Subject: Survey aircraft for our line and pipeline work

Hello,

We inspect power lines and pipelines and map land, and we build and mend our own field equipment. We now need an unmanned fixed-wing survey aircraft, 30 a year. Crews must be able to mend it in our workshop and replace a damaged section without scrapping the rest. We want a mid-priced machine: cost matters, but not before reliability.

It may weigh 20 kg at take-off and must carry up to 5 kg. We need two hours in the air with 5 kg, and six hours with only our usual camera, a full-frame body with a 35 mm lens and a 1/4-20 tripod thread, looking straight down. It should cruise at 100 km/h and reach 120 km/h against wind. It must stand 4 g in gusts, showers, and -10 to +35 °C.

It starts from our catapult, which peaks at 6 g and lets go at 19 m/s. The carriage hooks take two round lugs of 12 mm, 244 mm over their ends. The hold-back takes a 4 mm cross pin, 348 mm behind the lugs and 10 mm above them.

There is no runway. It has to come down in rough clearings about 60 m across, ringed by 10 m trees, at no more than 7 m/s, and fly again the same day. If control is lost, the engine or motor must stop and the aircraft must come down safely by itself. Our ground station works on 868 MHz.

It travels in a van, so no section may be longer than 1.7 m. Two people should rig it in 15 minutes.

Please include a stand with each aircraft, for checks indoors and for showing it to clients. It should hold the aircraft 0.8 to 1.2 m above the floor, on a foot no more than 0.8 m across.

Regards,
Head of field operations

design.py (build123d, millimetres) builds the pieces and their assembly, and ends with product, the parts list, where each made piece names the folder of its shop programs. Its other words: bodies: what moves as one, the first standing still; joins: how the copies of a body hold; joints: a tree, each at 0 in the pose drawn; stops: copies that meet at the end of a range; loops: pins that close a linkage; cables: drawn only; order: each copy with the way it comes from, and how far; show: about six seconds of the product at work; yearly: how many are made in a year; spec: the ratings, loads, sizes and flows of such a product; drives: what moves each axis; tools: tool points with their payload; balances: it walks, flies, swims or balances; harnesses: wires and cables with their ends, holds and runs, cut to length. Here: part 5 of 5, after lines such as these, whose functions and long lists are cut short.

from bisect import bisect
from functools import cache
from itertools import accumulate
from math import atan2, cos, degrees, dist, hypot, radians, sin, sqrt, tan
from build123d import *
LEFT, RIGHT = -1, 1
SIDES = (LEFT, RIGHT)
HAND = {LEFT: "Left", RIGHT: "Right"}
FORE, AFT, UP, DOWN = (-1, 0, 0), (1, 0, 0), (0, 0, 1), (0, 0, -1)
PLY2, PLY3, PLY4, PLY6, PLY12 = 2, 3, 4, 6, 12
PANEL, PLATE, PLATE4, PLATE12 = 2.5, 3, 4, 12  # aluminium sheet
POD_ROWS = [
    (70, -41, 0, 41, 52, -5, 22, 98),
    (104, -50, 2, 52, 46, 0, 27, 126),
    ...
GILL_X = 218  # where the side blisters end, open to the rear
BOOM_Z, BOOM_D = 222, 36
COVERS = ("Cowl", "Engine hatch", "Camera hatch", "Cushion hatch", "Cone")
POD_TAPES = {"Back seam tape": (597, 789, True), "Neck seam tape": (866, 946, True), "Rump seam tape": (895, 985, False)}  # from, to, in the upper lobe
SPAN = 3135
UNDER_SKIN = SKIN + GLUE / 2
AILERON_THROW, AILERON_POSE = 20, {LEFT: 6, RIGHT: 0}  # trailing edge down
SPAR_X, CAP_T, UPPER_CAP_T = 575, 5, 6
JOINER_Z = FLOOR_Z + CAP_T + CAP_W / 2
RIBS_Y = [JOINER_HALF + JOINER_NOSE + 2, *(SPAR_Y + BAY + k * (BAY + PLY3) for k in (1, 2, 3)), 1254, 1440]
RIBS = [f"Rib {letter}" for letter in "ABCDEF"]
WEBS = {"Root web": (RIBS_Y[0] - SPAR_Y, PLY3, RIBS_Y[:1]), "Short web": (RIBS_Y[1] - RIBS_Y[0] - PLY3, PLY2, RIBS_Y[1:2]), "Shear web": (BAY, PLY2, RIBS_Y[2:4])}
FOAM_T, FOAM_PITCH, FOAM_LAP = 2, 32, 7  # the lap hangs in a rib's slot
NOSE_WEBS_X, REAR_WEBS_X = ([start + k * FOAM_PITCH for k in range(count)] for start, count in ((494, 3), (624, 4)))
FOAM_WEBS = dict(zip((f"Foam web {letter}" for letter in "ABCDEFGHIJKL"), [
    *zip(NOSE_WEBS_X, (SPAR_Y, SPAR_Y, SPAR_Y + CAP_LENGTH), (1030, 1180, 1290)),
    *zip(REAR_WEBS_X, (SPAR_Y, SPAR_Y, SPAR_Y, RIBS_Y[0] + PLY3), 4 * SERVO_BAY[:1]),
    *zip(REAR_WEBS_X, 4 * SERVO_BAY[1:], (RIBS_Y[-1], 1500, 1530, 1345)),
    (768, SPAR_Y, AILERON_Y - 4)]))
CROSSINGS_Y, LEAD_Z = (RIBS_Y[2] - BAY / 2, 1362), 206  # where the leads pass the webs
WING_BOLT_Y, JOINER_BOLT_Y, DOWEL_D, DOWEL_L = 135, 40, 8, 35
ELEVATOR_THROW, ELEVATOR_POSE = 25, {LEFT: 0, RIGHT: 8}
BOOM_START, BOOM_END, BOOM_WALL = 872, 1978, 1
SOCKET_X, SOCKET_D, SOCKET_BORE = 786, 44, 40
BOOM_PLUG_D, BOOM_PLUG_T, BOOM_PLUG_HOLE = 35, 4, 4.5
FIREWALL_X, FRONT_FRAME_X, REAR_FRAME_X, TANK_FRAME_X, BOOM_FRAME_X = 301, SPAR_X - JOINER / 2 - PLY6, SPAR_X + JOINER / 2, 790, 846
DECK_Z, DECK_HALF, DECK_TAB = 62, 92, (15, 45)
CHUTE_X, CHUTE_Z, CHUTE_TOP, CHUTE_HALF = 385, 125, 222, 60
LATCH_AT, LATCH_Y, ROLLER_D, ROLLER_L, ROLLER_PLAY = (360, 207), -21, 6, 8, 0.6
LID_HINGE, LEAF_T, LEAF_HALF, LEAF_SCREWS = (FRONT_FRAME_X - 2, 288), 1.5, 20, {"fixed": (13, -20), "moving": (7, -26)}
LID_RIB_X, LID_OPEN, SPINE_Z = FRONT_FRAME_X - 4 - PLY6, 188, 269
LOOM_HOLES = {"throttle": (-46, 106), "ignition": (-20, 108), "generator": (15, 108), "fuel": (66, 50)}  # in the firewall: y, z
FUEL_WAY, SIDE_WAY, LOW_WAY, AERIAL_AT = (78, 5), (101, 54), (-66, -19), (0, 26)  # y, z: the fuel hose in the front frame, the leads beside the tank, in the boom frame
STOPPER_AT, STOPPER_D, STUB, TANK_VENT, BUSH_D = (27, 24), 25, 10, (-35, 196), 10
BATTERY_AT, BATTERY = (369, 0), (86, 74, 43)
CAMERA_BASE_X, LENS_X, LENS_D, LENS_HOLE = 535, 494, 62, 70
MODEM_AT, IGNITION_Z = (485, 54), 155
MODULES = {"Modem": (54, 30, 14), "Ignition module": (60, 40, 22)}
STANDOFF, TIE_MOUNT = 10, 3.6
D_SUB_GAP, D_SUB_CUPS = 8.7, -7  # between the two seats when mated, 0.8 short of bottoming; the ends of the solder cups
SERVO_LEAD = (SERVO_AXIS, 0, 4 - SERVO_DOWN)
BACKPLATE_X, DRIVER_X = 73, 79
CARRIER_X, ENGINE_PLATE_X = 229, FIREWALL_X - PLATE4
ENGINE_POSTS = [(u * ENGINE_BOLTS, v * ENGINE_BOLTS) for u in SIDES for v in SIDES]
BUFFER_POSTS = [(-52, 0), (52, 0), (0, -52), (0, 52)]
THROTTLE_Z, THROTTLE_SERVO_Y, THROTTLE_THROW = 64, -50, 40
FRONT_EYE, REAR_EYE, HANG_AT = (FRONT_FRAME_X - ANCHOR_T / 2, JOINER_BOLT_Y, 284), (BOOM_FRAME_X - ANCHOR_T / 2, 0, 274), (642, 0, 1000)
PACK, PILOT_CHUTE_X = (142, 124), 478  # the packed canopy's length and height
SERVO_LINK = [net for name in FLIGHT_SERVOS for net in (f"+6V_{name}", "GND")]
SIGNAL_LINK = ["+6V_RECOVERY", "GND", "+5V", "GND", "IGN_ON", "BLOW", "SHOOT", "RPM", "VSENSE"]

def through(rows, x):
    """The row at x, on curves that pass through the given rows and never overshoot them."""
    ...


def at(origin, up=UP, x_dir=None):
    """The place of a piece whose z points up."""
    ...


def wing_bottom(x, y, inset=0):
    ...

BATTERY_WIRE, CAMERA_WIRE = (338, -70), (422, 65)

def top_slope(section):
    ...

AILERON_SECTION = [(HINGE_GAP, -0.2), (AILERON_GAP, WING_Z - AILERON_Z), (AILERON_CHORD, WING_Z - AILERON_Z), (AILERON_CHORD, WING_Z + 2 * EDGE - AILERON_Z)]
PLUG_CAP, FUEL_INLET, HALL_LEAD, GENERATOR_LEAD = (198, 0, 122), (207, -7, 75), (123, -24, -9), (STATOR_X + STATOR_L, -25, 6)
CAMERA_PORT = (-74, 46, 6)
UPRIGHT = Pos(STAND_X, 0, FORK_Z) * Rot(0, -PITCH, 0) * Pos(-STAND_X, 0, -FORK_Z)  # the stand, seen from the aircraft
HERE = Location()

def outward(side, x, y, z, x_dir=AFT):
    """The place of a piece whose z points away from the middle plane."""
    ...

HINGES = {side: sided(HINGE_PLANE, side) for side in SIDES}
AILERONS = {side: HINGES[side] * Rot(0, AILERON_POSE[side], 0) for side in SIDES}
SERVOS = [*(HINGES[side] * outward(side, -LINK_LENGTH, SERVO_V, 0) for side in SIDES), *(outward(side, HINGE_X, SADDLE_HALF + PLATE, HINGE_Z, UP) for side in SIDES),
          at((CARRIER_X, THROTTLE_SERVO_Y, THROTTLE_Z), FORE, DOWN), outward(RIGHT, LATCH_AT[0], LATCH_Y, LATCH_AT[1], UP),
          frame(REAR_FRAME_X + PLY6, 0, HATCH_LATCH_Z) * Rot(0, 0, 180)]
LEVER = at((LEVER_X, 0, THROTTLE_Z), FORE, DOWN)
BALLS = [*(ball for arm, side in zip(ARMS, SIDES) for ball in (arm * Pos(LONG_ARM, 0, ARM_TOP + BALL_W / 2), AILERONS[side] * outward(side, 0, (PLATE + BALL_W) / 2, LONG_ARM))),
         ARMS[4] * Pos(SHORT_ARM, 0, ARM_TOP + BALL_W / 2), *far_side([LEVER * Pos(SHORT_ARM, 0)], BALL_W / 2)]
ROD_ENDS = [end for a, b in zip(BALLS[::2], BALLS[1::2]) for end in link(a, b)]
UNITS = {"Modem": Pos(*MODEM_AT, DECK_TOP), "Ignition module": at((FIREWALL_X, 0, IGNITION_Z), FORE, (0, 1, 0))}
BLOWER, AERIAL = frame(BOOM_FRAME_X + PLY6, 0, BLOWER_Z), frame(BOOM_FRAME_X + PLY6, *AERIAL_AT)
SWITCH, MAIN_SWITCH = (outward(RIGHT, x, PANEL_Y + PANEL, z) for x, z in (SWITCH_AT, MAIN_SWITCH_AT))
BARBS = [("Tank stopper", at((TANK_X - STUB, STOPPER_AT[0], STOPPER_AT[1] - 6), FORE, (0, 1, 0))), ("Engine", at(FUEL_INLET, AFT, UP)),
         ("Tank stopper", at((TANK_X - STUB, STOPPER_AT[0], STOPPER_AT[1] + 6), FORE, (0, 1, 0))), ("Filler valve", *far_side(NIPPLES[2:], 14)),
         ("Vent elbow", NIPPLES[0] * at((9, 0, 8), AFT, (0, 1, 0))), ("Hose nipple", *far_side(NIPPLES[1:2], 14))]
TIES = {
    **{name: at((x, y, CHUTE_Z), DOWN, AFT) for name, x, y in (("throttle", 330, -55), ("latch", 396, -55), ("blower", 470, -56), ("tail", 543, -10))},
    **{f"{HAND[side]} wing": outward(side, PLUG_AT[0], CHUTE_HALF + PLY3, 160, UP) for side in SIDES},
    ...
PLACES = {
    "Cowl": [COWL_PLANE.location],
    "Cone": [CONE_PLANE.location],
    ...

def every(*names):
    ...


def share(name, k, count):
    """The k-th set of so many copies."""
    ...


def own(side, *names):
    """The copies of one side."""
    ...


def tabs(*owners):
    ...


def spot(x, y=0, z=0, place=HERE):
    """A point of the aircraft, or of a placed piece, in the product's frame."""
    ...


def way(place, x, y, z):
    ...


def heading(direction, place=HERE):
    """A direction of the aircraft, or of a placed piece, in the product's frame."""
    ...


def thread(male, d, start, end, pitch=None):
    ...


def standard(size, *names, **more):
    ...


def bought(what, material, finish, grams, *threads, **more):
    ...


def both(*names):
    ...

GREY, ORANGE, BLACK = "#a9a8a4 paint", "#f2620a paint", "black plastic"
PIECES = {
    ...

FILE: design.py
    "Cushion": bought("folded landing air bag, coated nylon, with vents and filling sleeve", "fabric", "grey fabric", 240),
    "Blower": bought("fan 40 x 28, 16 V 18 W", "PBT", BLACK, 48),
    "Front tank strap": bought("hook-and-loop strap 16 x 800", "fabric", "black fabric", 10),
    "Rear tank strap": bought("hook-and-loop strap 16 x 700", "fabric", "black fabric", 9),
    "Battery strap": bought("hook-and-loop strap 16 x 300", "fabric", "black fabric", 4),
    "Tank stopper": bought("expanding petrol tank stopper 25 mm with feed and filler pipes, pickup and felt filter", "rubber FKM", "black rubber", 32),
    "Vent elbow": bought("tank elbow for 3 mm hose, in a barbed bush for a 10 mm hole", "rubber FKM", "black rubber", 3),
    "Hose nipple": bought("bulkhead nipple M6 x 0.75 for 3 mm hose", "aluminium", "aluminium", 1, thread(True, 6, 0, -8, 0.75)),
    "Filler valve": bought("self-closing fuelling valve M6 x 0.75 for 3 mm hose", "aluminium", "aluminium", 2, thread(True, 6, 0, -8, 0.75)),
    "Nipple nut": bought("bulkhead nut M6 x 0.75", "aluminium", "aluminium", 0.3, thread(False, 6, 0, 2, 0.75)),
    "Nipple seal": bought("FKM washer 6 x 12 x 1", "rubber FKM", "black rubber", 0.2),
    "Hose clip": bought("ear clamp 5 to 6", "stainless steel", "stainless steel", 0.4),
    "Tie mount": bought("self-adhesive tie mount 12.5 x 12.5", "PA6", "white plastic", 0.3),
    "Battery": bought("lithium-ion pack 4S2P 14.4 V 7 Ah, with protection, balancer, thermistor and XT30 socket", "PVC", "blue plastic", 570),
    "Modem": bought("telemetry modem 868 MHz, 5 V 1 W", "aluminium", "aluminium", 25),
    "GNSS receiver": bought("CAN GNSS receiver with patch aerial and compass, 5 V", "ABS", BLACK, 28),
    "Air data probe": bought("CAN pitot-static probe 5 V", "aluminium", "aluminium", 26),
    "Aerial": bought("bulkhead T dipole aerial 868 MHz with balun, SMA", "TPU", BLACK, 14, thread(True, 6.35, 0, -14, 0.706)),
    "Aerial nut": bought("SMA nut 1/4-36", "brass", "brass", 0.4, thread(False, 6.35, 0, 1.6, 0.706)),
    "Safety switch": bought("miniature toggle switch 28 V 3 A, bush M6 x 0.75", "steel", "chrome", 5, thread(True, 6, -PANEL, 9 - PANEL, 0.75)),
    "Main switch": bought("round rocker switch, hole 20, on-off, 10 A 250 V", "PA6", BLACK, 5.7),
    "Switch nut": bought("panel nut M6 x 0.75", "brass", "chrome", 0.4, thread(False, 6, 0, 1.6, 0.75)),
    "D-sub socket": bought("D-sub socket 9-way, solder cups, 5 A, on float bushes that give 0.4 each way", "steel", "zinc steel", 6),
    "D-sub plug": bought("D-sub plug 9-way, solder cups, 5 A", "steel", "zinc steel", 6),
    "Standoff": bought("hexagon standoff M3 x 10, female-female", "brass", "brass", 1.8, thread(False, 3, 0, STANDOFF / 2), thread(False, 3, STANDOFF, STANDOFF / 2)),
    "Camera": bought("full-frame still camera with 35 mm lens, 7.5 V 6 W", "magnesium", BLACK, 760, thread(False, 6.35, (0, 0, 0), (-8, 0, 0), 1.27)),
    "Tripod screw": bought("socket cap screw 1/4-20 x 3/8", "steel", "zinc steel", 5, thread(True, 6.35, 0, -9.5, 1.27)),
    "Camera window": bought("optical window 62 x 2", "glass", "clear", 15),
    "Tube plug": bought("ribbed plug for tube 40 x 20 x 1-2", "LDPE", BLACK, 5.2),
    **standard("FOOT 20x3", "Rubber foot"),
    **standard("ISO7380 M2.5x6", "Spinner screw", finish="stainless steel"),
    **standard("ISO7380 M3x6", *(f"{cover} screw" for cover in COVERS), "Lid screw", finish="stainless steel"),
    **standard("ISO7380 M3x10", "Floor screw"),
    **standard("ISO7380 M4x20", "Front fin screw", finish="stainless steel"),
    **standard("ISO7380 M4x20", "Rear fin screw", finish="blackened steel"),
    **standard("ISO7380 M4x25", "Tailplane screw"),
    **standard("ISO7380 M5x20", "Wing bolt"),
    **standard("ISO4762 M3x6", "Servo screw", "Board screw"),
    **standard("ISO4762 M3x8", "Standoff screw", "Cheek screw"),
    **standard("ISO4762 M3x10", "Link screw"),
    **standard("ISO4762 M3x12", "Latch screw", "Module screw", "Tail lock screw"),
    **standard("ISO4762 M3x20", "Drive pin", "Stator screw"),
    **standard("ISO4762 M4x12", "Post screw", "Engine screw"),
    **standard("ISO4762 M4x16", "Clamp screw"),
    **standard("ISO4762 M5x20", "Firewall bolt"),
    **standard("ISO4762 M5x60", "Joiner bolt"),
    **standard("ISO4762 M6x60", "Pole bolt"),
    **standard("TAPPING 2.2x6.5", "Hinge screw"),
    **standard("ISO7045 M2x10", "Socket screw", "Plug screw"),
    **standard("ISO4032 M2", "Socket nut", "Plug nut"),
    **standard("TAPPING 2.2x9.5", "Blower screw", "Servo tapping screw"),
    **standard("TAPPING 2.2x4.5", "Wedge screw"),
    **standard("TAPPING 2.9x13", "Belly screw"),
    **standard("TAPPING 2.9x16", "Tank floor screw"),
    **standard("TAPPING 2.9x25", "Fairing screw", finish="stainless steel"),
    **standard("ROD M3x75", "Aileron pushrod"),
    **standard("ROD M3x25", "Throttle pushrod"),
    **standard(f"ISO2338 {DOWEL_D}x{DOWEL_L}", "Wing dowel"),
    **standard("ISO2338 5x6", "Key pin"),
    **standard("ISO2338 2x8", "Disc pin"),
    **standard("ISO4032 M3", "Lid nut"),

    **standard("ISO4026 M3x8", "Union lock screw"),
    **standard("ISO4032 M4", "Camera buffer nut"),
    **standard("ISO10511 M3", "Module nut"),
    **standard("ISO10511 M4", "Camera plate nut"),
    **standard("ISO7040 M5", "Frame nut"),
    **standard("ISO7040 M6", "Pole nut", "Engine buffer nut"),
    **standard("ISO7040 M8", "Propeller nut"),
    **standard("ISO7040 M10", "Spigot nut"),
}

# ---- What moves
BODIES = {
    "airframe": ["Front frame-1"],  # with the stand, in which it only rests
    "propeller": every("Crankshaft", "Generator rotor", "Backplate", "Propeller", "Propeller washer", "Propeller nut", "Spinner", "Spinner screw"),
    "latch": ["Servo output-6", "Servo arm-4", "Latch sleeve-1", "Latch screw-1"],
    "cushion latch": ["Servo output-7", "Servo arm-5", "Latch sleeve-2", "Latch screw-2"],
    "lid": every("Lid", "Lid rib", "Lid spine", "Lid screw", "Lid nut", "Moving hinge leaf") + share("Hinge screw", 2, 2),
}


def hinge(name, place, limits=None, on="airframe", **more):
    """A joint about the z of a place; it moves the body of its name."""
    return {"name": name, "type": "hinge", "on": on, "moves": name, "at": spot(0, place=place), "axis": heading(UP, place), **({"range": limits} if limits else {}), **more}


def servo_drive(joint, k):
    return {"joint": joint, "by": [f"Servo-{k}", f"Servo output-{k}"], "rated": 1.5, "peak": 2, "speed": 400}


JOINTS = [hinge("propeller", at((BACKPLATE_X, 0, 0), FORE)),
          hinge("latch", SERVOS[5] * Rot(180, 0, 0), [0, 90]),
          # the springs throw the lid back; in flight it then unhooks and leaves on the pilot chute's lanyard, ahead of the canopy and its bridle
          hinge("lid", outward(RIGHT, LID_HINGE[0], 0, LID_HINGE[1]), [0, LID_OPEN], after={"latch": 90}, holds_by="load"),
          hinge("cushion latch", SERVOS[6], [0, 90])]
DRIVES = [{"joint": "propeller", "by": ["Engine-1", "Crankshaft-1"], "rated": 2, "peak": 2.5, "speed": 8500 * 6}, servo_drive("latch", 6), servo_drive("cushion latch", 7)]
LOOPS = []


def add_linkage(name, place, limits, copies, servo, arm, rod, k):
    """A servo that turns a lever through a parallel link; k counts the links."""
    BODIES[name] = [*copies, f"Rod end ball-{2 * k}", f"Link screw-{2 * k}"]
    BODIES[f"{name} arm"] = [f"Servo output-{servo}", arm, f"Rod end ball-{2 * k - 1}", f"Link screw-{2 * k - 1}"]
    BODIES[f"{name} link"] = [rod, *share("Rod end", k, 2)]
    JOINTS.extend([hinge(name, place, limits), hinge(f"{name} arm", SERVOS[servo - 1]), hinge(f"{name} link", BALLS[2 * k - 1], on=name)])  # ball links in one plane
    LOOPS.append({"between": [f"{name} link", f"{name} arm"], "at": spot(0, place=BALLS[2 * k - 2]), "axis": heading(UP, place)})
    DRIVES.append(servo_drive(name, servo))  # the servo turns its arm, and the link passes that on 1 to 1
    return JOINTS[-3]


add_linkage("throttle", LEVER, [-THROTTLE_THROW, THROTTLE_THROW], ["Throttle lever-1"], 5, "Servo arm-3", "Throttle pushrod-1", 3)
for k, side in enumerate(SIDES, 1):
    aileron, elevator, spanwise = f"{HAND[side].lower()} aileron", f"{HAND[side].lower()} elevator", Rot(-90, 0, 0)
    add_linkage(aileron, HINGES[side] * spanwise, [end * AILERON_THROW - AILERON_POSE[side] for end in (-1, 1)], own(side, "Aileron", "Aileron skin", "Aileron horn"),
                k, f"Long servo arm-{k}", f"Aileron pushrod-{k}", k)["flexes"] = f"{HAND[side]} aileron tape-1"
    BODIES[elevator] = [f"Elevator-{k}", f"Drive bush-{k}", f"Drive pin-{k}", f"Servo arm-{k}", f"Servo output-{k + 2}"]
    JOINTS.append(hinge(elevator, PLACES["Elevator"][k - 1] * spanwise, [end * ELEVATOR_THROW - ELEVATOR_POSE[side] for end in (-1, 1)], flexes=f"{HAND[side]} elevator tape-1"))
    DRIVES.append(servo_drive(elevator, k + 2))


# ---- What holds: epoxy on wood and metal, methacrylate on the shells' seams, TIG welds on the stand
def join(how, first, *others):
    return [[first if first[-1].isdigit() else f"{first}-1", other if other[-1].isdigit() else f"{other}-1", how] for other in others]


def glue(first, *others):
    return join("glue", first, *others)


TIE_BASES = every(*4 * ["Chute floor"], "Chute side", *2 * ["Front frame"], "Rear frame", "Loom bracket", *2 * ["Deck"])
JOINS = [
    *glue("Front frame", "Deck", "Chute floor", "Screw block-5", *every("Chute side", "Bar cheek")),
    *glue("Firewall", "Deck", "Chute floor", "Latch plate", "Long screw block"),
    *glue("Chute wall", "Chute floor", "Latch plate", *every("Chute side")),
    *glue("Chute floor", "Floor gasket", *tabs("Chute floor")),
    *glue("Deck", "Switch plate", *share("Stop block", 1, 2)),
    *join("snap", "Main switch", "Switch plate"),
    *glue("Rear frame", "Loom bracket", "Stop block-3", *every("Bar cheek"), *share("Screw block", 1, 2)),
    *glue("Tank frame", *share("Screw block", 2, 2), *every("Tank pad")[3:]),
    *[[pad, base, "glue"] for pad, base in zip(every("Tank pad"), [*share("Screw block", 1, 2), "Stop block-3"])],
    *glue("Boom frame", "Cushion nozzle", "Rear anchor"),
    *join("tie", "Sleeve tie", "Cushion"),
    *glue("Cushion", "Tank floor", "Cushion hatch"),  # by self-adhesive hook-and-loop patches
    *glue("Cushion hatch", "Hatch jaw", *every("Hatch finger"), *tabs(*both("tongue"))),
    *glue("Joiner", *every("Joiner nut", "Joiner spacer", "Joiner nose", "Stub rib")),
    *glue("Catapult bar", *every("Bar cheek")),
    *glue("Boom socket", "Tank frame", "Boom frame", "Socket ring", "Socket disc", "Rear anchor"),
    *glue("Socket disc", *share("Disc pin", 1, 2)),
    *glue("Boom disc", *share("Disc pin", 2, 2)),
    *glue("Left pod half", "Right pod half", "Air scoop"),
    *glue("Lid seal", *both("pod half")),
    *[[clip, f"{name}-1", "crimp"] for clip, (name, _) in zip(every("Hose clip"), BARBS)],
    *[[mount, base, "glue"] for mount, base in zip(every("Tie mount"), TIE_BASES)],
    *glue("Cowl", "Heat shield", *tabs("Cowl")),
    *join("press", "Firewall", *every("Firewall bung")),
    *glue("Belly fairing", "Camera hatch", "Camera window"),
    *glue("Lid", "Lid rib", "Lid spine"),
    *glue("Lid rib", "Lid spine"),
    *glue("Boom", "Boom ferrule", "Boom disc", "Boom plug", "Key pin"),
    *glue("Tail spar", *every("Tail centre rib", "Tail rib", "Tail tip rib")),
    *glue("Tailplane skin-1", "Tailplane skin-2"),
    *join("press", "Boom ferrule", "Key pin"),
    *join("press", "Tank", "Tank stopper"),  # it goes in slack, and its screw swells it behind the wall
    *join("snap", "Vent elbow", "Tank"),
    *join("clamp", "Boom", *every("Tail saddle")),
    *[tie for strap in every("Front tank strap", "Rear tank strap") for tie in join("tie", strap, "Tank") + glue(strap, "Tank floor")],
    *[tie for strap in every("Battery strap") for tie in join("tie", strap, "Battery", "Deck")],
    *[[arm, shaft, "press"] for arm, shaft in zip(every("Long servo arm", "Servo arm"), every("Servo output"))],  # a spline of 25 teeth and a centre screw
    *[lock for k, rod in enumerate(every("Aileron pushrod", "Throttle pushrod"), 1) for lock in glue(rod, *share("Rod end", k, 2))],  # thread lock, once the length is set
    *join("rests", "Parachute", "Floor panel"),  # it and the next two are strung on the bridle
    *join("rests", "Pilot chute", "Parachute"),
    *join("rests", "Ground release", "Floor panel"),
    *join("rests", "Catapult bar", *both("stand pad")),
    *glue("Stand fork", *both("stand pad")),
    *join("weld", "Stand fork", "Stand keel", "Stand head"),
    *join("weld", "Stand head", "Stand mast"),
    *join("weld", "Stand beam", *every("Stand leg")),
    *join("weld", "Stand pole", *every("Stand beam", "Stand leg")),
    *[hold for k, leg in enumerate(every("Stand beam", "Stand beam", "Stand leg"), 1) for hold in join("press", leg, f"Tube plug-{k}") + glue(leg, f"Rubber foot-{k}")],
]
for k, side in enumerate(SIDES, 1):
    hand = HAND[side]
    upper, lower = f"{hand} upper wing skin", f"{hand} lower wing skin"
    ribs = own(side, "Root rib", *RIBS)
    JOINS += glue(f"{hand} pod half", "Firewall", "Front frame", "Rear frame", "Tank frame", "Boom frame", "Socket ring", *own(side, "Stub rib", "Hatch sill"), *POD_TAPES, *tabs(f"{hand} pod half"))
    JOINS += glue(f"Root rib-{k}", f"Wing dowel-{k}") + glue(f"Dowel block-{k}", *own(side, "Root rib", "Wing dowel")) + glue(f"Upper spar cap-{k}", f"Wing bush-{k}")
    JOINS += glue(f"Drive bush-{k}", f"Elevator-{k}", f"Drive pin-{k}")  # weak thread lock takes up the pin's play, and it can still be screwed out
    for skin, cap in ((upper, f"Upper spar cap-{k}"), (lower, f"Lower spar cap-{k}")):
        JOINS += glue(skin, cap, f"{hand} nose tape", *ribs, *own(side, "Dowel block", "Nose rib", "Servo rib", "Tip spar", "Rear spar", *FOAM_WEBS))
        JOINS += glue(cap, *ribs[:4], *own(side, "Nose rib", "Tip spar", *WEBS))
    JOINS += glue(f"Tip spar-{k}", *ribs[3:-1], *own(side, "Nose rib", "Servo rib")) + glue(f"Rear spar-{k}", *ribs[1:-1], f"Servo rib-{k}")
    JOINS += glue(upper, lower) + glue(f"{hand} servo fairing", f"Servo plate-{k}")  # adhesive fills the last 10 mm of each trailing edge
    JOINS += glue(f"{hand} sensor cover", lower, "GNSS receiver" if side == LEFT else "Air data probe")  # double-sided tape, which peels off
    JOINS += glue(f"{hand} aileron tape", upper, *own(side, "Rear spar", "Aileron", "Aileron skin")) + glue(f"Aileron-{k}", *own(side, "Aileron skin", "Aileron horn"))
    JOINS += glue(f"Tailplane skin-{k}", "Edge guard", "Tailplane nose tape", *every("Tail centre rib", "Tail rib", "Tail tip rib", "Tail web", "Tail closer"))
    JOINS += glue(f"{hand} elevator tape", "Tailplane skin-2", *own(side, "Tail closer", "Elevator"))
    for skin in both(f"fin skin-{k}"):
        JOINS += glue(skin, *own(side, "Fin spar", "Fin rib", "Fin tip rib", "Fin nose tape"))
    JOINS += glue(*both(f"fin skin-{k}"))


# ---- Order of assembly
def put(start, travel, *copies):
    """A step; a piece's name stands for all its copies."""
    names = [name for copy in copies for name in ([copy] if copy[-1].isdigit() or copy[0] == "@" else every(copy))]
    return {"put": names, **({"from": heading(start), "travel": travel} if start else {})}


def first(*copies):
    return put(None, 0, *copies)


def route(copies, *moves):
    return {"put": copies, "path": [heading(move) for move in moves]}


def mounts_on(*bases):
    return axial(10, *(mount for mount, base in zip(every("Tie mount"), TIE_BASES) if base in every(*bases)))


def axial(travel, *copies):
    """Steps for pieces that go on along their own z, one step for each direction."""
    steps = {}
    for copy in first(*copies)["put"]:
        name, k = copy.rsplit("-", 1)
        steps.setdefault(tuple(way(PLACES[name][int(k) - 1], *UP)), []).append(copy)
    return [put(start, travel, *names) for start, names in steps.items()]


def sideways(travel, *names):
    return [put((0, side, 0), travel, copy) for side in SIDES for copy in own(side, *names)]


def group(name, start, travel, *steps):
    """What is built aside and then put as one."""
    return [{"group": name, "steps": list(steps)}, put(start, travel, f"@{name}")]


def servo_steps(k, screws, arm):
    return [*axial(40, f"Servo-{k}", f"Servo output-{k}"), *axial(15, *screws), *axial(10, arm)]


def roller_steps(k, travel):
    return [*axial(travel, f"Latch sleeve-{k}"), *axial(travel, f"Latch screw-{k}")]


def link_steps(k, rod, start):
    ends = [put(way(ROD_ENDS[n - 1], *FORE), 12, f"Rod end-{n}", f"Rod end ball-{n}") for n in (2 * k - 1, 2 * k)]
    return group(f"link {'ABC'[k - 1]}", start, 20, first(rod), *ends)


def wing_steps(k, side):
    hand, webs, along_top = HAND[side], own(side, *WEBS), Vector(AFT).rotate(Axis.Y, top_slope(AILERON_SECTION))
    return [
        first(f"Lower spar cap-{k}"), put(UP, 50, *own(side, *RIBS[:3], "Nose rib")), put(UP, 50, f"Upper spar cap-{k}"), put(UP, 20, f"Wing bush-{k}"),
        put(FORE, 130, *webs[::2]), put(UP, 50, *webs[1::2]),
        put(UP, 50, f"Root rib-{k}"), put(UP, 50, f"Tip spar-{k}"), put(UP, 50, *own(side, *RIBS[3:5], "Servo rib")), put(UP, 50, f"Rear spar-{k}"),
        put((0, side, 0), 20, f"Dowel block-{k}"), put((0, -side, 0), 40, f"Wing dowel-{k}"),
        *axial(15, f"D-sub plug-{k}"), *axial(15, *share("Plug screw", k, 2), *share("Plug nut", k, 2)),
        *group(f"{hand} lower skin", DOWN, 70, first(f"{hand} lower wing skin"), put(UP, 30, f"{hand} nose tape")),
        put(UP, 50, *own(side, RIBS[-1])), put(UP, 50, *own(side, *FOAM_WEBS)),
        put(DOWN, 20, f"{hand} sensor cover"), put(UP, 40, "GNSS receiver") if side == LEFT else put(DOWN, 20, "Air data probe"),
        put(UP, 80, f"{hand} upper wing skin"), route([f"{hand} aileron tape-1"], (5, 0, 5), (0, 0, 40)),
        *group(f"{hand} aileron", way(AILERONS[side], *along_top), 100, first(f"Aileron-{k}"), *axial(10, f"Aileron skin-{k}"), put(way(AILERONS[side], *UP), 30, f"Aileron horn-{k}")),
        *group(f"{hand} aileron servo", UP, 60, first(f"Servo plate-{k}"), *servo_steps(k, share("Servo tapping screw", k, 4), f"Long servo arm-{k}"),
               *link_steps(k, f"Aileron pushrod-{k}", UP), *axial(12, f"Link screw-{2 * k - 1}"), put(UP, 40, f"{hand} servo fairing")),
        *axial(12, *own(side, "Fairing screw"), f"Link screw-{2 * k}"),
    ]


TAIL_STEPS = [
    first("Tail spar"), *sideways(480, "Tail centre rib", "Tail rib", "Tail tip rib"), put(AFT, 20, "Tail closer"),
    put(DOWN, 30, "Tailplane skin-1"), put(UP, 30, "Tail web", "Tailplane nose tape"), put(UP, 30, "Tailplane skin-2"), put(FORE, 30, "Edge guard"),
    route(every(*both("elevator tape")), (5, 0, 5), (0, 0, 30)),
    *[step for k, side in enumerate(SIDES, 1) for step in group(f"{HAND[side]} elevator", (0.8, 0, -0.6), 30, first(f"Elevator-{k}"), put((0, -side, 0), 25, f"Drive bush-{k}"))],
    put(UP, 20, "Tail saddle"), *axial(30, "Tailplane screw"),
    *[step for k in (1, 2) for step in group(f"elevator servo {'AB'[k - 1]}", UP, 80, first(f"Servo cheek-{k}"), *servo_steps(k + 2, share("Servo screw", k, 4), f"Servo arm-{k}"))],
    *axial(15, "Cheek screw"), *[route(own(side, "Drive pin"), (0, -side * 24, 0), (0, 0, 60)) for side in SIDES],
    *[step for k, side in enumerate(SIDES, 1)
      for step in group(f"{HAND[side]} fin", (0, side, 0), 30, first(f"Left fin skin-{k}"), put((0, 1, 0), 20, f"Fin spar-{k}"),
                        put((0, 1, 0), 20, *own(side, "Fin rib", "Fin tip rib", "Fin nose tape")), *axial(20, f"Right fin skin-{k}"))],
    *axial(10, "Fin washer"), *axial(25, "Front fin screw", "Rear fin screw"),
]
ENGINE_STEPS = [
    first("Engine carrier"), put(AFT, 20, "Buffer post"), *axial(15, *share("Post screw", 1, 4)),
    put(FORE, 20, "Engine post"), *axial(70, *share("Post screw", 2, 4)),
    *servo_steps(5, share("Servo screw", 3, 4), "Servo arm-3"),
    *group("engine", FORE, 80, first("Engine", "Crankshaft", "Throttle lever", "Muffler"),
           *link_steps(3, "Throttle pushrod-1", AFT), *axial(15, "Link screw-6")),
    *axial(140, "Engine screw", "Link screw-5"), put(FORE, 80, "Generator stator"), *axial(70, "Stator screw"), put(FORE, 80, "Generator rotor"),
    *axial(25, "Engine buffer"), *axial(25, "Engine plate"), *axial(20, "Engine buffer nut"),
]
DECK_STEPS = [
    first("Deck"), *mounts_on("Deck"), put(UP, 20, "Switch plate"), put((0, -1, 0), 25, "Safety switch"), *axial(30, "Switch nut", "Main switch"),
    put(DOWN, 20, *share("Stop block", 1, 2)), put(DOWN, 30, "Battery"), {"put": every("Battery strap"), "in_place": "tied"},
    *axial(15, "Standoff", "Modem"), *axial(50, "Standoff screw"), *axial(15, "Power board", "Autopilot board"), *axial(15, "Board screw", *share("Module screw", 1, 2)),
    *axial(15, *share("Module nut", 1, 2)),
]
STERN_STEPS = [
    first("Boom socket"), put(FORE, 180, "Socket ring"),
    *group("socket disc", AFT, 130, first("Socket disc"), *axial(15, "D-sub socket-3"), *axial(15, *share("Socket screw", 3, 2), *share("Socket nut", 3, 2))),
    *axial(15, *share("Disc pin", 1, 2)),
    *group("boom frame", FORE, 260, first("Boom frame"), *axial(25, "Launch spigot", "Blower", "Aerial", "Cushion nozzle"), *axial(20, "Spigot washer"),
           *axial(35, "Spigot nut", "Aerial nut", "Blower screw")),
    put(FORE, 70, "Rear anchor"),
    *group("tank frame", FORE, 30, first("Tank frame"), put(AFT, 20, *share("Screw block", 2, 2)), *axial(10, *every("Tank pad")[3:])),
    *group("tank", DOWN, 320, first("Tank"), route(["Tank stopper-1"], (-14, 0, 0), (0, 0, 6), (-110, STOPPER_AT[0], 19), (-40, 0, 0)), *axial(20, "Vent elbow"),
           put(DOWN, 20, "Tank floor"), {"put": every("Front tank strap", "Rear tank strap"), "in_place": "tied"}),
    *axial(80, *share("Tank floor screw", 2, 2)), put(FORE, 230, "Cushion"), {"put": every("Sleeve tie"), "in_place": "tied"},
]
PLUMB = way(UPRIGHT, *DOWN)
STAND_STEPS = [
    first("Stand beam"), *axial(20, "Stand leg"), *axial(20, "Stand pole"), *axial(20, "Tube plug"), put(PLUMB, 10, "Rubber foot"),
    *group("cradle", way(UPRIGHT, *UP), 260, first("Stand fork"), put(UP, 30, "Stand keel"), put(PLUMB, 20, "Stand head"), put(PLUMB, 30, "Stand mast"),
           *[put((0, -side, 0), 20, f"{HAND[side]} stand pad") for side in SIDES]),
    *axial(70, "Pole bolt"), *axial(15, "Pole nut"),
]
AIRCRAFT_STEPS = [
    first("Front frame"), *mounts_on("Front frame"), put(FORE, 20, "Screw block-5"), *axial(15, "Camera buffer"), *axial(15, "Camera buffer nut"),
    put(AFT, 30, "Joiner", "Bar cheek"), *sideways(380, "Joiner spacer"), *sideways(290, "Joiner nut"), *axial(15, "Joiner nose"),
    *group("rear frame", AFT, 40, first("Rear frame"), *mounts_on("Rear frame"), put(AFT, 20, "Stop block-3", *share("Screw block", 1, 2)), *axial(10, *share("Tank pad", 1, 3)),
           *servo_steps(7, share("Servo tapping screw", 4, 4), "Servo arm-5")),
    *axial(260, "Catapult bar"), put(FORE, 20, "Front anchor"), *axial(65, "Joiner bolt"), *axial(15, *share("Frame washer", 1, 2)), *axial(15, *share("Frame nut", 1, 2)),
    *group("lid hinge", FORE, 40, first("Lid rib"), put(AFT, 20, "Fixed hinge leaf", "Moving hinge leaf"), *axial(15, *share("Hinge screw", 2, 2))),
    *axial(25, *share("Hinge screw", 1, 2)),
    *group("deck", FORE, 30, *DECK_STEPS),
    *group("chute floor", FORE, 30, first("Chute floor"), *mounts_on("Chute floor"), put(DOWN, 10, *tabs("Chute floor")),
           *axial(10, "Floor gasket"), *axial(10, "Floor panel"), *axial(15, "Floor screw")),
    put(FORE, 260, "Chute side"), *mounts_on("Chute side"), put(FORE, 100, "Chute wall"),
    *group("latch", FORE, 100, first("Latch plate"), *servo_steps(6, share("Servo tapping screw", 3, 4), "Servo arm-4")),
    *group("firewall", FORE, 30, first("Firewall"), *axial(20, "Ignition module"), *axial(30, *share("Module screw", 2, 2)), *axial(15, *share("Module nut", 2, 2)),
           put(AFT, 20, "Long screw block"), *group("power unit", FORE, 40, *ENGINE_STEPS),
           *axial(30, "Firewall bolt"), *axial(15, *every("Frame washer")[2:]), *axial(15, *every("Frame nut")[2:])),
    {"group": "camera", "steps": [first("Camera plate"), put(FORE, 20, "Camera"), *axial(15, "Tripod screw")]}, route(["@camera"], (-11, 0, 0), (0, 0, -150)),
    *[route(own(side, "Camera plate nut"), (-12, 0, 0), (0, side * 150, 0)) for side in SIDES],
    put(AFT, 20, "Loom bracket"), *mounts_on("Loom bracket"),
    *roller_steps(2, 15), *group("stern", AFT, 80, *STERN_STEPS), *axial(80, *share("Tank floor screw", 1, 2)),
    *[step for k, side in enumerate(SIDES, 1)
      for step in group(f"{HAND[side]} stub", (0, side, 0), 330, first(f"Stub rib-{k}"), *axial(15, f"D-sub socket-{k}"), *axial(15, *share("Socket screw", k, 2), *share("Socket nut", k, 2)))],
    # in service the parachute is packed through the open lid
    route(["Ground release-1"], (-30, 0, 0), (0, 0, 180)), put(UP, 180, "Parachute"), put(UP, 50, "Pilot chute"), route(["Lid spine-1"], (-10, 0, 0), (0, 0, 80)), *roller_steps(1, 70),
    put(FORE, 15, "Firewall bung"), route(["Hose clip-1", "Hose clip-3"], (-30, 0, 0), (0, 150, 0)), *axial(6, "Hose clip-2", "Hose clip-5"),
    *[step for k, (side, nipple, clip) in enumerate(zip(SIDES, ("Hose nipple", "Filler valve"), ("Hose clip-6", "Hose clip-4")), 1)
      for step in group(f"{HAND[side]} shell", (0, side, 0), 420, first(f"{HAND[side]} pod half"), put((0, -side, 0), 120, f"Hatch sill-{k}", *tabs(f"{HAND[side]} pod half")),
                        *([put(DOWN, 10, *POD_TAPES)] if side == LEFT else []),
                        *axial(10, f"Nipple seal-{k}"), *axial(20, nipple), *axial(20, f"Nipple nut-{k}"), *axial(6, clip))],
    *axial(20, "Air scoop"), put(UP, 60, "Lid seal"),
    {"group": "lid", "steps": [first("Lid"), *axial(10, "Lid screw"), *axial(10, "Lid nut")]}, route(["@lid"], (-1.5, 0, 2), (0, 0, 80)), route(["Hatch jaw-1"], (10, 0, 0), (0, 0, -60)),
    *group("cushion hatch", DOWN, 150, first("Cushion hatch"), *[put((0, -side, 0), 20, *own(side, "Hatch finger")) for side in SIDES]),
    route(tabs(*both("tongue")), (0, 0, 1), (30, 0, 2.5), (130, 0, 40)), put(AFT, 120, "Cone"),
    *group("cowl", FORE, 270, first("Cowl"), put((0, -1, 0), 20, "Heat shield", *tabs("Cowl"))), put((0, 1, 0), 60, "Engine hatch"),
    *group("camera hatch", DOWN, 140, first("Belly fairing"), *axial(50, "Camera window"), *axial(10, "Wedge screw"), put(UP, 50, "Camera hatch")),
    *axial(10, *(f"{cover} screw" for cover in COVERS)), *axial(20, "Belly screw"), *axial(50, "Tailpipe"),
    *[put(FORE, 50, name) for name in ("Backplate", "Propeller", "Propeller washer", "Propeller nut", "Spinner")], *axial(10, "Spinner screw"),
    *group("boom", AFT, 120, first("Boom"), put(FORE, 110, "Boom ferrule"), *axial(10, "Key pin"),
           *group("boom disc", FORE, 30, first("Boom disc"), *axial(15, "D-sub plug-3"), *axial(15, *share("Plug screw", 3, 2), *share("Plug nut", 3, 2))),
           *axial(15, *share("Disc pin", 2, 2)),
           put(AFT, 10, "Boom plug"), put(AFT, 1040, "Union nut"), *group("tail", AFT, 130, *TAIL_STEPS), *axial(20, "Clamp screw", "Tail lock screw")),
    *axial(15, "Union lock screw"),
    *[step for k, side in enumerate(SIDES, 1) for step in group(f"{HAND[side]} wing", (0, side, 0), 335, *wing_steps(k, side))], *axial(30, "Wing bolt"),
]
ORDER = [*STAND_STEPS, *group("aircraft", UP, 300, *AIRCRAFT_STEPS)]


# ---- Wiring and hoses
def end(copy, by, point, out, place=HERE, row=None, **more):
    return {"on": copy, "by": by, "at": spot(*point, place), "out": heading(out, place), **({"row": heading(row, place)} if row else {}), **more}


def power(ref):
    return {"board": "Power board-1", "ref": ref}


def pilot(ref):
    return {"board": "Autopilot board-1", "ref": ref}


def servo_lead(k):
    return end(f"Servo-{k}", "JST PA 3", SERVO_LEAD, AFT, SERVOS[k - 1], (0, 1, 0))


def cups(half, k, along=0):
    """The solder cups of a D-sub; pin 1 lies at the same end of both halves."""
    return end(f"D-sub {half}-{k}", "solder", (along, 0, D_SUB_CUPS), DOWN, PLACES[f"D-sub {half}"][k - 1], AFT, pitch=1.4, fitted_in_place=True)


def ties(bundle, *names):
    """Cable ties on tie mounts, round a bundle of that diameter."""
    return {name: {"tie": f"Tie mount-{list(TIES).index(name) + 1}", "at": spot(0, 0, TIE_MOUNT + bundle / 2, TIES[name]), "along": heading(AFT, TIES[name])} for name in names}


def post_tie(k, x, dy):
    y, z = (BUFFER_POSTS + ENGINE_POSTS)[k - 1]
    return {"tie": every("Buffer post", "Engine post")[k - 1], "at": spot(x, y + dy, z), "along": heading(AFT)}


def stuck(by, copy, point, along):
    return {"by": by, "on": copy, "at": point, "along": heading(along)}


def wires(a, b, nets, pin_a=1, pin_b=1):
    """Wires pin for pin from these pins on; a net's name gives its wire and current, and a servo's return follows its supply."""
    nets = nets.split()
    kinds = ["+6V" if net.startswith("+6V") else "RETURN" if before.startswith("+6V") else net for before, net in zip(["", *nets], nets)]
    return [[net, f"{a}.{pin_a + k}", f"{b}.{pin_b + k}", *WIRE.get(kinds[k], ("AWG26 PTFE " + ("white", "yellow", "blue", "green")[k % 4], 0.05))] for k, net in enumerate(nets)]


def servo_nets(name):
    """A servo's signal, its supply and its return."""
    return f"{name} +6V_{'RECOVERY' if name in ('LATCH', 'CUSHION') else name} GND"


def harness(name, ends, runs, holds=None, after="Latch screw-1", **cores):
    return {"name": name, "after": after, "ends": ends, "holds": holds or {}, "runs": runs, **cores}


def cable(kind, d, **more):
    return [{"kind": kind, "d": d, "from": "a", "to": "b", **more}]


def braided(*via):
    return {"via": list(via), "cover": "braid"}


def twisted(*via):
    return {"via": list(via), "cover": "twisted"}


def bedded(copy, x, y, z):
    """A bead of silicone where a lead passes a frame."""
    return stuck("glue", copy, spot(x, y, z), AFT)


def barbs(k):
    """The two ends of the k-th hose."""
    return {name: end(f"{piece}-1", "fitting", (0, 0, 0), UP, barb) for name, (piece, barb) in zip("ab", BARBS[2 * k - 2:])}


def beside_tank(side):
    """Beads of silicone that keep a lead on the pod's wall, out of the tank's way."""
    y, z = SIDE_WAY
    return {"rear": bedded("Rear frame-1", REAR_FRAME_X + 3, side * y, z + 2.7), "tank": bedded("Tank frame-1", TANK_FRAME_X + 2, side * (y - 10), z + 2.7)}


WIRE = {"+6V": ("AWG22 PTFE red", 2.3), "RETURN": ("AWG22 PTFE black", 2.3),
        "+5V": ("AWG24 PTFE orange", 0.5), "+7V5": ("AWG24 PTFE red", 0.8), "GND": ("AWG24 PTFE black", 0.8),
        "IGN": ("AWG24 PTFE red", 0.5), "ARMED": ("AWG24 PTFE orange", 0.5), "VREC": ("AWG22 PTFE red", 1.2), "BLOWER": ("AWG22 PTFE black", 1.2),
        **{f"GEN_{phase}": (f"AWG22 silicone {colour}", 3) for phase, colour in zip("ABC", ("yellow", "blue", "green"))}}
FUEL_HOSE = cable("FKM petrol hose 5x3", 5)
CAN = "+5V CAN_H CAN_L GND"
OVER_BOARDS = CHUTE_Z - 12
MODULE_END = MODULES["Modem"][0] / 2


def firewall_way(name):
    return spot(FIREWALL_X + PLY6 / 2, *LOOM_HOLES[name])


def wing_harnesses(k, side):
    """The leads run out between the nose's foam webs, and cross the spar beyond the joiner."""
    hand, skin, out = HAND[side], f"{HAND[side]} lower wing skin-1", (0, side, 0)
    servo, (inner, outer) = servo_nets(f"AIL_{hand[0]}"), CROSSINGS_Y
    on = lambda x, y, z=LEAD_Z: spot(x, side * y, z)
    nose_x, front_x, _, servo_x = (x - (FOAM_PITCH - FOAM_T) / 2 for x in (NOSE_WEBS_X[1], *REAR_WEBS_X[:3]))
    taped = lambda x, **stations: {name: stuck("tape", skin, on(x, y, wing_bottom(x, y, UNDER_SKIN) + 1.3), out) for name, y in stations.items()}
    nose = lambda dx, onward: ["a", 95, "root", 145, "inner", 145, on(nose_x + dx, RIBS_Y[0]), "middle", 145, on(nose_x + dx, RIBS_Y[1]),
                               "turn", onward, on(528, inner - 8 - dx), on(SPAR_X, inner - dx, JOINER_Z)]
    in_nose = lambda dx: taped(nose_x + 2 * dx, root=195, inner=335, middle=473, turn=611)
    if side == LEFT:
        last = "GNSS receiver-1"
        sensor = end(last, "JST PH 4", (-18, 0, 9), FORE, PLACES["GNSS receiver"][0], out)
        run = [*nose(-3, 228), on(604, inner + 12), "fork", 120, on(front_x, RIBS_Y[2]), "bay", 145, on(604, 920, LEAD_Z - 2), "outer", 148, on(front_x, RIBS_Y[3]),
               "far", 148, on(front_x, RIBS_Y[4]), "tip", 175, on(625, outer - 12), on(689, outer + 12), "b"]
        holds = taped(front_x, fork=755, bay=865, outer=1000, far=1140, tip=1280)
    else:
        last = "Air data probe-1"
        sensor, run, holds = end(last, "JST PH 4", (0, 0, 1), UP, PLACES["Air data probe"][0], out), [*nose(-3, 258), on(625, inner + 12, 211), on(640, 728, 218), "b"], {}
    return [
        harness(f"{hand} root loom", {"a": {**pilot(f"J{k + 1}"), "keyed": "each loom reaches only its own socket"}, "b": cups("socket", k)},
                [braided("a", 95 if side == LEFT else 110, on(510, 52, OVER_BOARDS), on(514, 70, 128), f"{hand} wing", 65, on(515, 68, 200), "b")], ties(4, f"{hand} wing"), wires=wires("a", "b", f"{servo} {CAN}")),
        harness(f"{hand} aileron lead", {"a": cups("plug", k, -2.8), "b": servo_lead(k)},
                [twisted(*nose(3, 288), on(657, inner + 4), "fork", 158, on(servo_x, RIBS_Y[2]), on(682, 880), "b")], {**in_nose(3), **taped(servo_x, fork=760)}, last, wires=wires("a", "b", servo)),
        harness(f"{hand} sensor lead", {"a": cups("plug", k, 2.1), "b": sensor}, [twisted(*run)], {**in_nose(-3), **holds}, last, wires=wires("a", "b", CAN)),
    ]


HARNESSES = [
    harness("Servo link", {"a": power("J3"), "b": pilot("J1")}, [["a", 65, spot(440, 5, 108), "b"]], wires=wires("a", "b", " ".join(SERVO_LINK))),
    harness("Signal link", {"a": power("J9"), "b": pilot("J9")}, [["a", 65, spot(440, -25, 108), "b"]], wires=wires("a", "b", " ".join(SIGNAL_LINK))),
    harness("Thermistor lead", {"a": end("Battery-1", "lead", (360, -BATTERY[1] / 2, 40), (0, -1, 0), row=AFT), "b": power("J10")},
            [twisted("a", 120, spot(BATTERY_WIRE[0] + 6, BATTERY_WIRE[1], DECK_Z), spot(348, -66, 98), "b")], wires=wires("a", "b", "NTC GND")),
    harness("Battery lead", {"a": end("Battery-1", "XT30", (BATTERY_WIRE[0], -BATTERY[1] / 2, 40), (0, -1, 0), row=AFT), "b": power("J1")},
            [["a", 120, spot(*BATTERY_WIRE, DECK_Z), spot(*BATTERY_WIRE, 98), spot(BATTERY_WIRE[0], -58, OVER_BOARDS), "b"]],
            wires=[["GND", "a.1", "b.1", "AWG16 silicone black", 8], ["BAT", "a.2", "b.2", "AWG16 silicone red", 8]]),
    harness("Generator lead", {"a": end("Generator stator-1", "lead", GENERATOR_LEAD, AFT, row=UP), "b": power("J2")},
            [["a", 90, spot(140, -34, 12), spot(175, -35, 22), "engine", 120, spot(215, -22, 8), spot(CARRIER_X, -6, 6), spot(240, 10, 30), "mount", 120, spot(278, 17, 76), spot(288, 15, 104), firewall_way("generator"), "b"]],
            {"engine": post_tie(6, 195, -7), "mount": post_tie(4, 258, 8)}, wires=wires("a", "b", "GEN_A GEN_B GEN_C")),
    harness("Hall lead", {"a": end("Engine-1", "lead", HALL_LEAD, (0, -1, 0), row=UP), "b": end("Ignition module-1", "JST PH 3", (290, -8, IGNITION_Z - 20), DOWN, row=(0, 1, 0))},
            [["a", 85, spot(140, -38, -14), spot(175, -34, -22), "engine", 125, spot(215, -22, -9), spot(CARRIER_X + 4, -10, -6), spot(244, -9, 28), "mount", 95, spot(280, -12, 76), "b"]],
            {"engine": post_tie(5, 195, -6.2), "mount": post_tie(4, 260, -7.2)}, wires=wires("a", "b", "HALL_PLUS HALL HALL_GND")),
    harness("Plug lead", {"a": end("Ignition module-1", "lead", (FIREWALL_X - MODULES["Ignition module"][2], 0, IGNITION_Z - 8), FORE), "b": end("Engine-1", "lead", PLUG_CAP, AFT)},
            [["a", 90, "b"]], cables=cable("coax ignition lead", 5)),
    harness("Ignition supply", {"a": end("Ignition module-1", "lead", (285, -24, IGNITION_Z - 20), DOWN, row=(0, 1, 0)), "b": power("J4")},
            [["a", 80, spot(289, -22, 113), firewall_way("ignition"), "b"]], wires=wires("a", "b", "IGN GND RPM")),
    harness("Switch lead", {"a": end("Safety switch-1", "solder", (0, 0, -14 - PANEL), DOWN, SWITCH, AFT, pitch=4.7), "b": power("J5")}, [["a", 55, spot(356, 50, 106), "b"]], wires=wires("a", "b", "+7V5 ARMED")),
    harness("Main switch lead", {"a": end("Main switch-1", "spade 4.8", (0, 0, -16), DOWN, MAIN_SWITCH, (0, 1, 0), pitch=7), "b": power("J8")}, [["a", 125, spot(390, 30, 100), spot(372, -20, 110), "b"]],
            wires=[[net, f"a.{k}", f"b.{k}", "AWG20 silicone blue", 0.01] for k, net in enumerate(("POWER_ON", "GND"), 1)]),
    harness("Camera lead", {"a": power("J7"), "b": end("Camera-1", "JST PH 3", CAMERA_PORT, FORE, PLACES["Camera"][0], (0, 1, 0))},
            [twisted("a", 75, spot(426, 56, 104), "deck", 80, spot(438, 50, 16), "b")], {"deck": stuck("glue", "Deck-1", spot(CAMERA_WIRE[0] + 8.8, CAMERA_WIRE[1], DECK_Z + 2), DOWN)},
            wires=wires("a", "b", "+7V5 GND SHUTTER")),
    harness("Modem lead", {"a": pilot("J8"), "b": end("Modem-1", "JST PH 4", (-18, 0, MODULES["Modem"][2]), UP, UNITS["Modem"], AFT)},
            [["a", 68, spot(463, 36, 104), "b"]], wires=wires("a", "b", "+5V RADIO_TX RADIO_RX GND")),
    harness("Aerial lead", {"a": end("Modem-1", "SMA", (MODULE_END, 9, 9), AFT, UNITS["Modem"]), "b": end("Aerial-1", "SMA", (0, 0, -14), DOWN, AERIAL, exit=heading((0, 1, 0)))},
            [["a", 100, spot(556, 64, 84), spot(574, 90, 66), "rear", 205, spot(660, 101, 58), "tank", 115, spot(820, 70, 40), "b"]], beside_tank(RIGHT), cables=cable("coax RG178", 1.8)),
    harness("Blower lead", {"a": power("J6"), "b": end("Blower-1", "lead", (-19.5, 0, 18), FORE, BLOWER, (0, 1, 0))},
            [twisted("a", 80, spot(428, -52, OVER_BOARDS), "blower", 105, spot(505, -74, 104), "front", 70, spot(575, -90, 70), "rear", 205, spot(660, -101, 58), "tank", 110,
                     spot(826, -78, 10), "boom", 66, spot(868, -52, -24), "b")],
            {**ties(2.4, "blower"), "front": bedded("Front frame-1", FRONT_FRAME_X + 3, -70.7, 95), **beside_tank(LEFT),
             "boom": bedded("Boom frame-1", BOOM_FRAME_X + 3, LOW_WAY[0] - 4.7, LOW_WAY[1])}, wires=wires("a", "b", "BLOWER VREC")),
    harness("Throttle lead", {"a": pilot("J5"), "b": servo_lead(5)},
            [twisted("b", 135, spot(262, -50, 42), spot(276, -48, 70), spot(288, -46, 102), firewall_way("throttle"), "throttle", 150, spot(390, -60, 108), spot(440, -44, 110), "a")],
            ties(2.4, "throttle"), wires=wires("a", "b", servo_nets("THROTTLE"))),
    harness("Latch lead", {"a": pilot("J6"), "b": servo_lead(6)},
            [twisted("b", 76, spot(352, -42, 228), "plate", 130, spot(342, -56, 144), spot(356, -70, 126), spot(378, -62, 116), "latch", 100, spot(450, -48, 116), "a")],
            {**ties(2.4, "latch"), "plate": stuck("tape", "Latch plate-1", spot(338, LATCH_Y - PLY6 - 1.3, 180), DOWN)}, wires=wires("a", "b", servo_nets("LATCH"))),
    harness("Cushion latch lead", {"a": pilot("J7"), "b": servo_lead(7)},
            [twisted("a", 90, spot(538, 6, 106), spot(558, 5, 92), "hatch", 120, spot(566, -14, 10), spot(572, -28, -24), "b")], ties(2.4, "hatch"), wires=wires("a", "b", servo_nets("CUSHION"))),
    # its D-sub is soldered on the bench, and the loom is drawn forward through the boom's socket
    harness("Rear loom", {"a": pilot("J4"), "b": {**cups("socket", 3), "after": "D-sub socket-3"}},
            [["a", 50, "tail"], braided("tail", 150, spot(FRONT_FRAME_X + PLY6, 0, 108), spot(596, 30, 125), spot(603, 54, 160), "tail up", 96, spot(610, 36, 232), "bracket", 144, "socket", 76, "b")],
            {**ties(4, "tail", "tail up", "bracket"), "socket": bedded("Boom socket-1", SOCKET_X + 2, 0, BOOM_Z + 17)}, wires=wires("a", "b", f"{servo_nets('ELEV_L')} {servo_nets('ELEV_R')}")),
    harness("Boom loom", {"root": {**cups("plug", 3), "after": "D-sub plug-3"}, "left": {**servo_lead(3), "keyed": "red housing"}, "right": servo_lead(4)},
            [braided("root", 1125, "mouth"), ["mouth", 50, spot(2000, -4, 228), "left"], ["mouth", 50, spot(2000, 4, 228), "right"]],
            {"mouth": {"by": "Boom plug-1", "at": spot(BOOM_END - BOOM_PLUG_T / 2, 0, BOOM_Z), "along": heading(AFT)}}, "Clamp screw-1",
            wires=wires("root", "left", servo_nets("ELEV_L")) + wires("root", "right", servo_nets("ELEV_R"), 4)),
    *[loom for k, side in enumerate(SIDES, 1) for loom in wing_harnesses(k, side)],
    # ahead of the firewall it wears a fire sleeve of silicone-coated glass braid, and keeps 35 from the muffler
    harness("Feed hose", barbs(1),
            [["a", 90, spot(584, 36, 16), spot(576, 66, 8), "frame", 135, spot(500, 80, 22), "feed", 115, "feed front", 38, firewall_way("fuel"), "sleeve"],
             {"via": ["sleeve", 140, spot(268, 40, 80), spot(240, 0, 80), "b"], "cover": "red sleeve"}],
            {**ties(5, "feed", "feed front"), "frame": bedded("Front frame-1", FRONT_FRAME_X + 3, FUEL_WAY[0] + 3.4, FUEL_WAY[1]),
             "sleeve": {"at": spot(FIREWALL_X - 3, *LOOM_HOLES["fuel"]), "along": heading(FORE)}}, cables=FUEL_HOSE),
    harness("Filler hose", barbs(2), [["a", 135, spot(584, 30, 44), spot(576, 48, 90), "b"]], cables=FUEL_HOSE),
    harness("Vent hose", barbs(3), [["a", 190, spot(606, -42, 120), spot(590, -52, 60), "vent", 73, spot(568, -44, -18), "b"]], ties(5, "vent"), cables=FUEL_HOSE),
]


def cord(d, finish, *points):
    """A cord through these points."""
    ways = [list((Vector(b) - Vector(a)).normalized()) for a, b in zip(points[:1] + points, points[1:] + points[-1:])]
    return {"d": d, "finish": finish, "through": [["airframe", point, direction] for point, direction in zip(points, ways)]}


def on_back(x, y):
    """A point of a bridle cord that lies on the pod's back."""
    *_, r, top = through(POD_ROWS, x)
    return spot(x, y, top - r + sqrt((r + 2.3) ** 2 - y * y))


def front_leg(side):
    x, y, z = FRONT_EYE
    return [spot(x + 6, side * y, z), spot(x - 5, side * y, z), spot(x - 5, side * (y + 11), z - 4), spot(x, side * (y + 12), z - 20), spot(x - 3, side * (y + 12), z - 50),
            spot(x - 10, side * (y + 11), 204), spot(x - 12, side * 30, 185)]


BRIDLE_EYE, RISER_EYE = (spot(0, end * 29, 6, PLACES["Ground release"][0]) for end in (1, -1))
# The rear leg is taped along the back and tears free; the legs' slack is stowed with the pack, and each is spliced round its eye in a chafe sleeve
REAR_LEG = [spot(REAR_EYE[0] + 6, 0, REAR_EYE[2]), spot(REAR_EYE[0] - 8, 0, REAR_EYE[2]), *(on_back(x, y) for x, y in ((800, 14), (760, 25), (700, 25), (640, 25), (565, 25))),
            spot(551, 25, 279), spot(550, 25, 262), spot(542, 20, 190)]
CORDS = [
    *[cord(4, "yellow fabric", *leg, BRIDLE_EYE) for leg in (*map(front_leg, SIDES), REAR_LEG)],
    cord(4, "yellow fabric", RISER_EYE, spot(538, -49, 160), spot(CHUTE_X + PLY3 + PACK[0], -44, 175)),
    cord(2, "white fabric", spot(0, 0, 3, PLACES["Lid nut"][0]), spot(384, -40, 255), spot(420, -26, 262), spot(PILOT_CHUTE_X - 30, -18, 262)),  # from the lid to the pilot chute
    cord(1.5, "green fabric", spot(396, -12, -89), spot(382, -12, -96), spot(360, -12, -99), spot(354, -12, -106), spot(366, -12, -108), spot(386, -12, -98), spot(399, -12, -90)),  # lanyard
]


product = {
    "name": "Ptero-G0 survey aircraft",
    "yearly": 30,
    "pieces": PIECES,
    "bodies": BODIES,
    "joins": JOINS,
    "joints": JOINTS,
    "stops": [{"joint": "lid", "at": LID_OPEN, "between": ["Lid-1", "Left pod half-1"]}],
    "loops": LOOPS,
    "drives": DRIVES,
    "tools": [{"on": "Camera-1", "at": spot(LENS_X, 0, -88), "payload_kg": 5}],
    "balances": True,

    # Supply rails, all on the power board:
    #   generator, three phases, 24 V at cruise and 43 V peak at full speed -> 100 V bridge, 5 A fuse, 48 V suppressor -> 60 V converter -> VBUS, 21 V 5 A
    #   battery, 14.4 V 7 Ah -> 10 A fuse, Q5 and two diodes -> VBUS whenever the generator falls short; -> 5 A fuse and Q6 -> VREC. The main switch works Q5 and Q6.
    #   VBUS -> charger, 1 A to 16.4 V, which ends at a tenth of that and charges only from 0 to 40 C (thermistor lead)
    #   VBUS -> five converters of 6 V 3 A, each with its own current limit -> servo link -> one flight servo each, 0.4 A at work and 3 A at stall,
    #           on a PWM pin of the autopilot (root, rear and boom looms; aileron and throttle leads)
    #   VBUS -> +5V 3 A -> autopilot with its gyros and barometer, modem (modem lead), GNSS receiver with compass and air data probe (CAN, sensor leads)
    #   VBUS -> +7V5 3 A -> camera and its shutter line (Q4, camera lead); ignition 0.5 A (ignition supply), which reports the Hall pickup's speed
    #   VREC -> cushion blower 1.2 A (Q3, blower lead); -> 6 V 3 A -> signal link -> recovery processor and the two latch servos, which move in turn (latch leads)
    #   Stop: the safety switch and Q1 lie in series with the ignition; Q1 opens unless the autopilot holds it on.
    #   The recovery processor lets the parachute go on command, or by itself when the autopilot falls silent in flight. VSENSE watches VREC.
    "harnesses": HARNESSES,
    "cables": CORDS,
    "order": ORDER,
    "show": [{"move": {"propeller": 720, "throttle": THROTTLE_THROW}, "seconds": 1, "steady": True},
             {"move": {"propeller": 2160, "left aileron": -26, "right aileron": 20, "left elevator": -25, "right elevator": -33}, "seconds": 1.2, "steady": True},
             {"move": {"propeller": 3600, "left aileron": 14, "right aileron": -20, "left elevator": 25, "right elevator": 17}, "seconds": 1.2, "steady": True},
             {"move": {"propeller": 4320, "throttle": -THROTTLE_THROW, "left aileron": -6, "right aileron": 0, "left elevator": 0, "right elevator": -8}, "seconds": 1.2},
             {"move": {"latch": 90}, "seconds": 0.4},
             {"move": {"lid": LID_OPEN}, "seconds": 1},
             {"move": {"cushion latch": 90}, "seconds": 0.4}],
    "spec": {"grams": 18500, "size": [None, SPAN, None], "volts": 14.4, "hot": {"Engine-1": 160, "Muffler-1": 300},
             "flows": [{"of": "air", "in": spot(100, 0, 85), "out": spot(GILL_X - 2, -88, 34), "bore": 10}]},
}
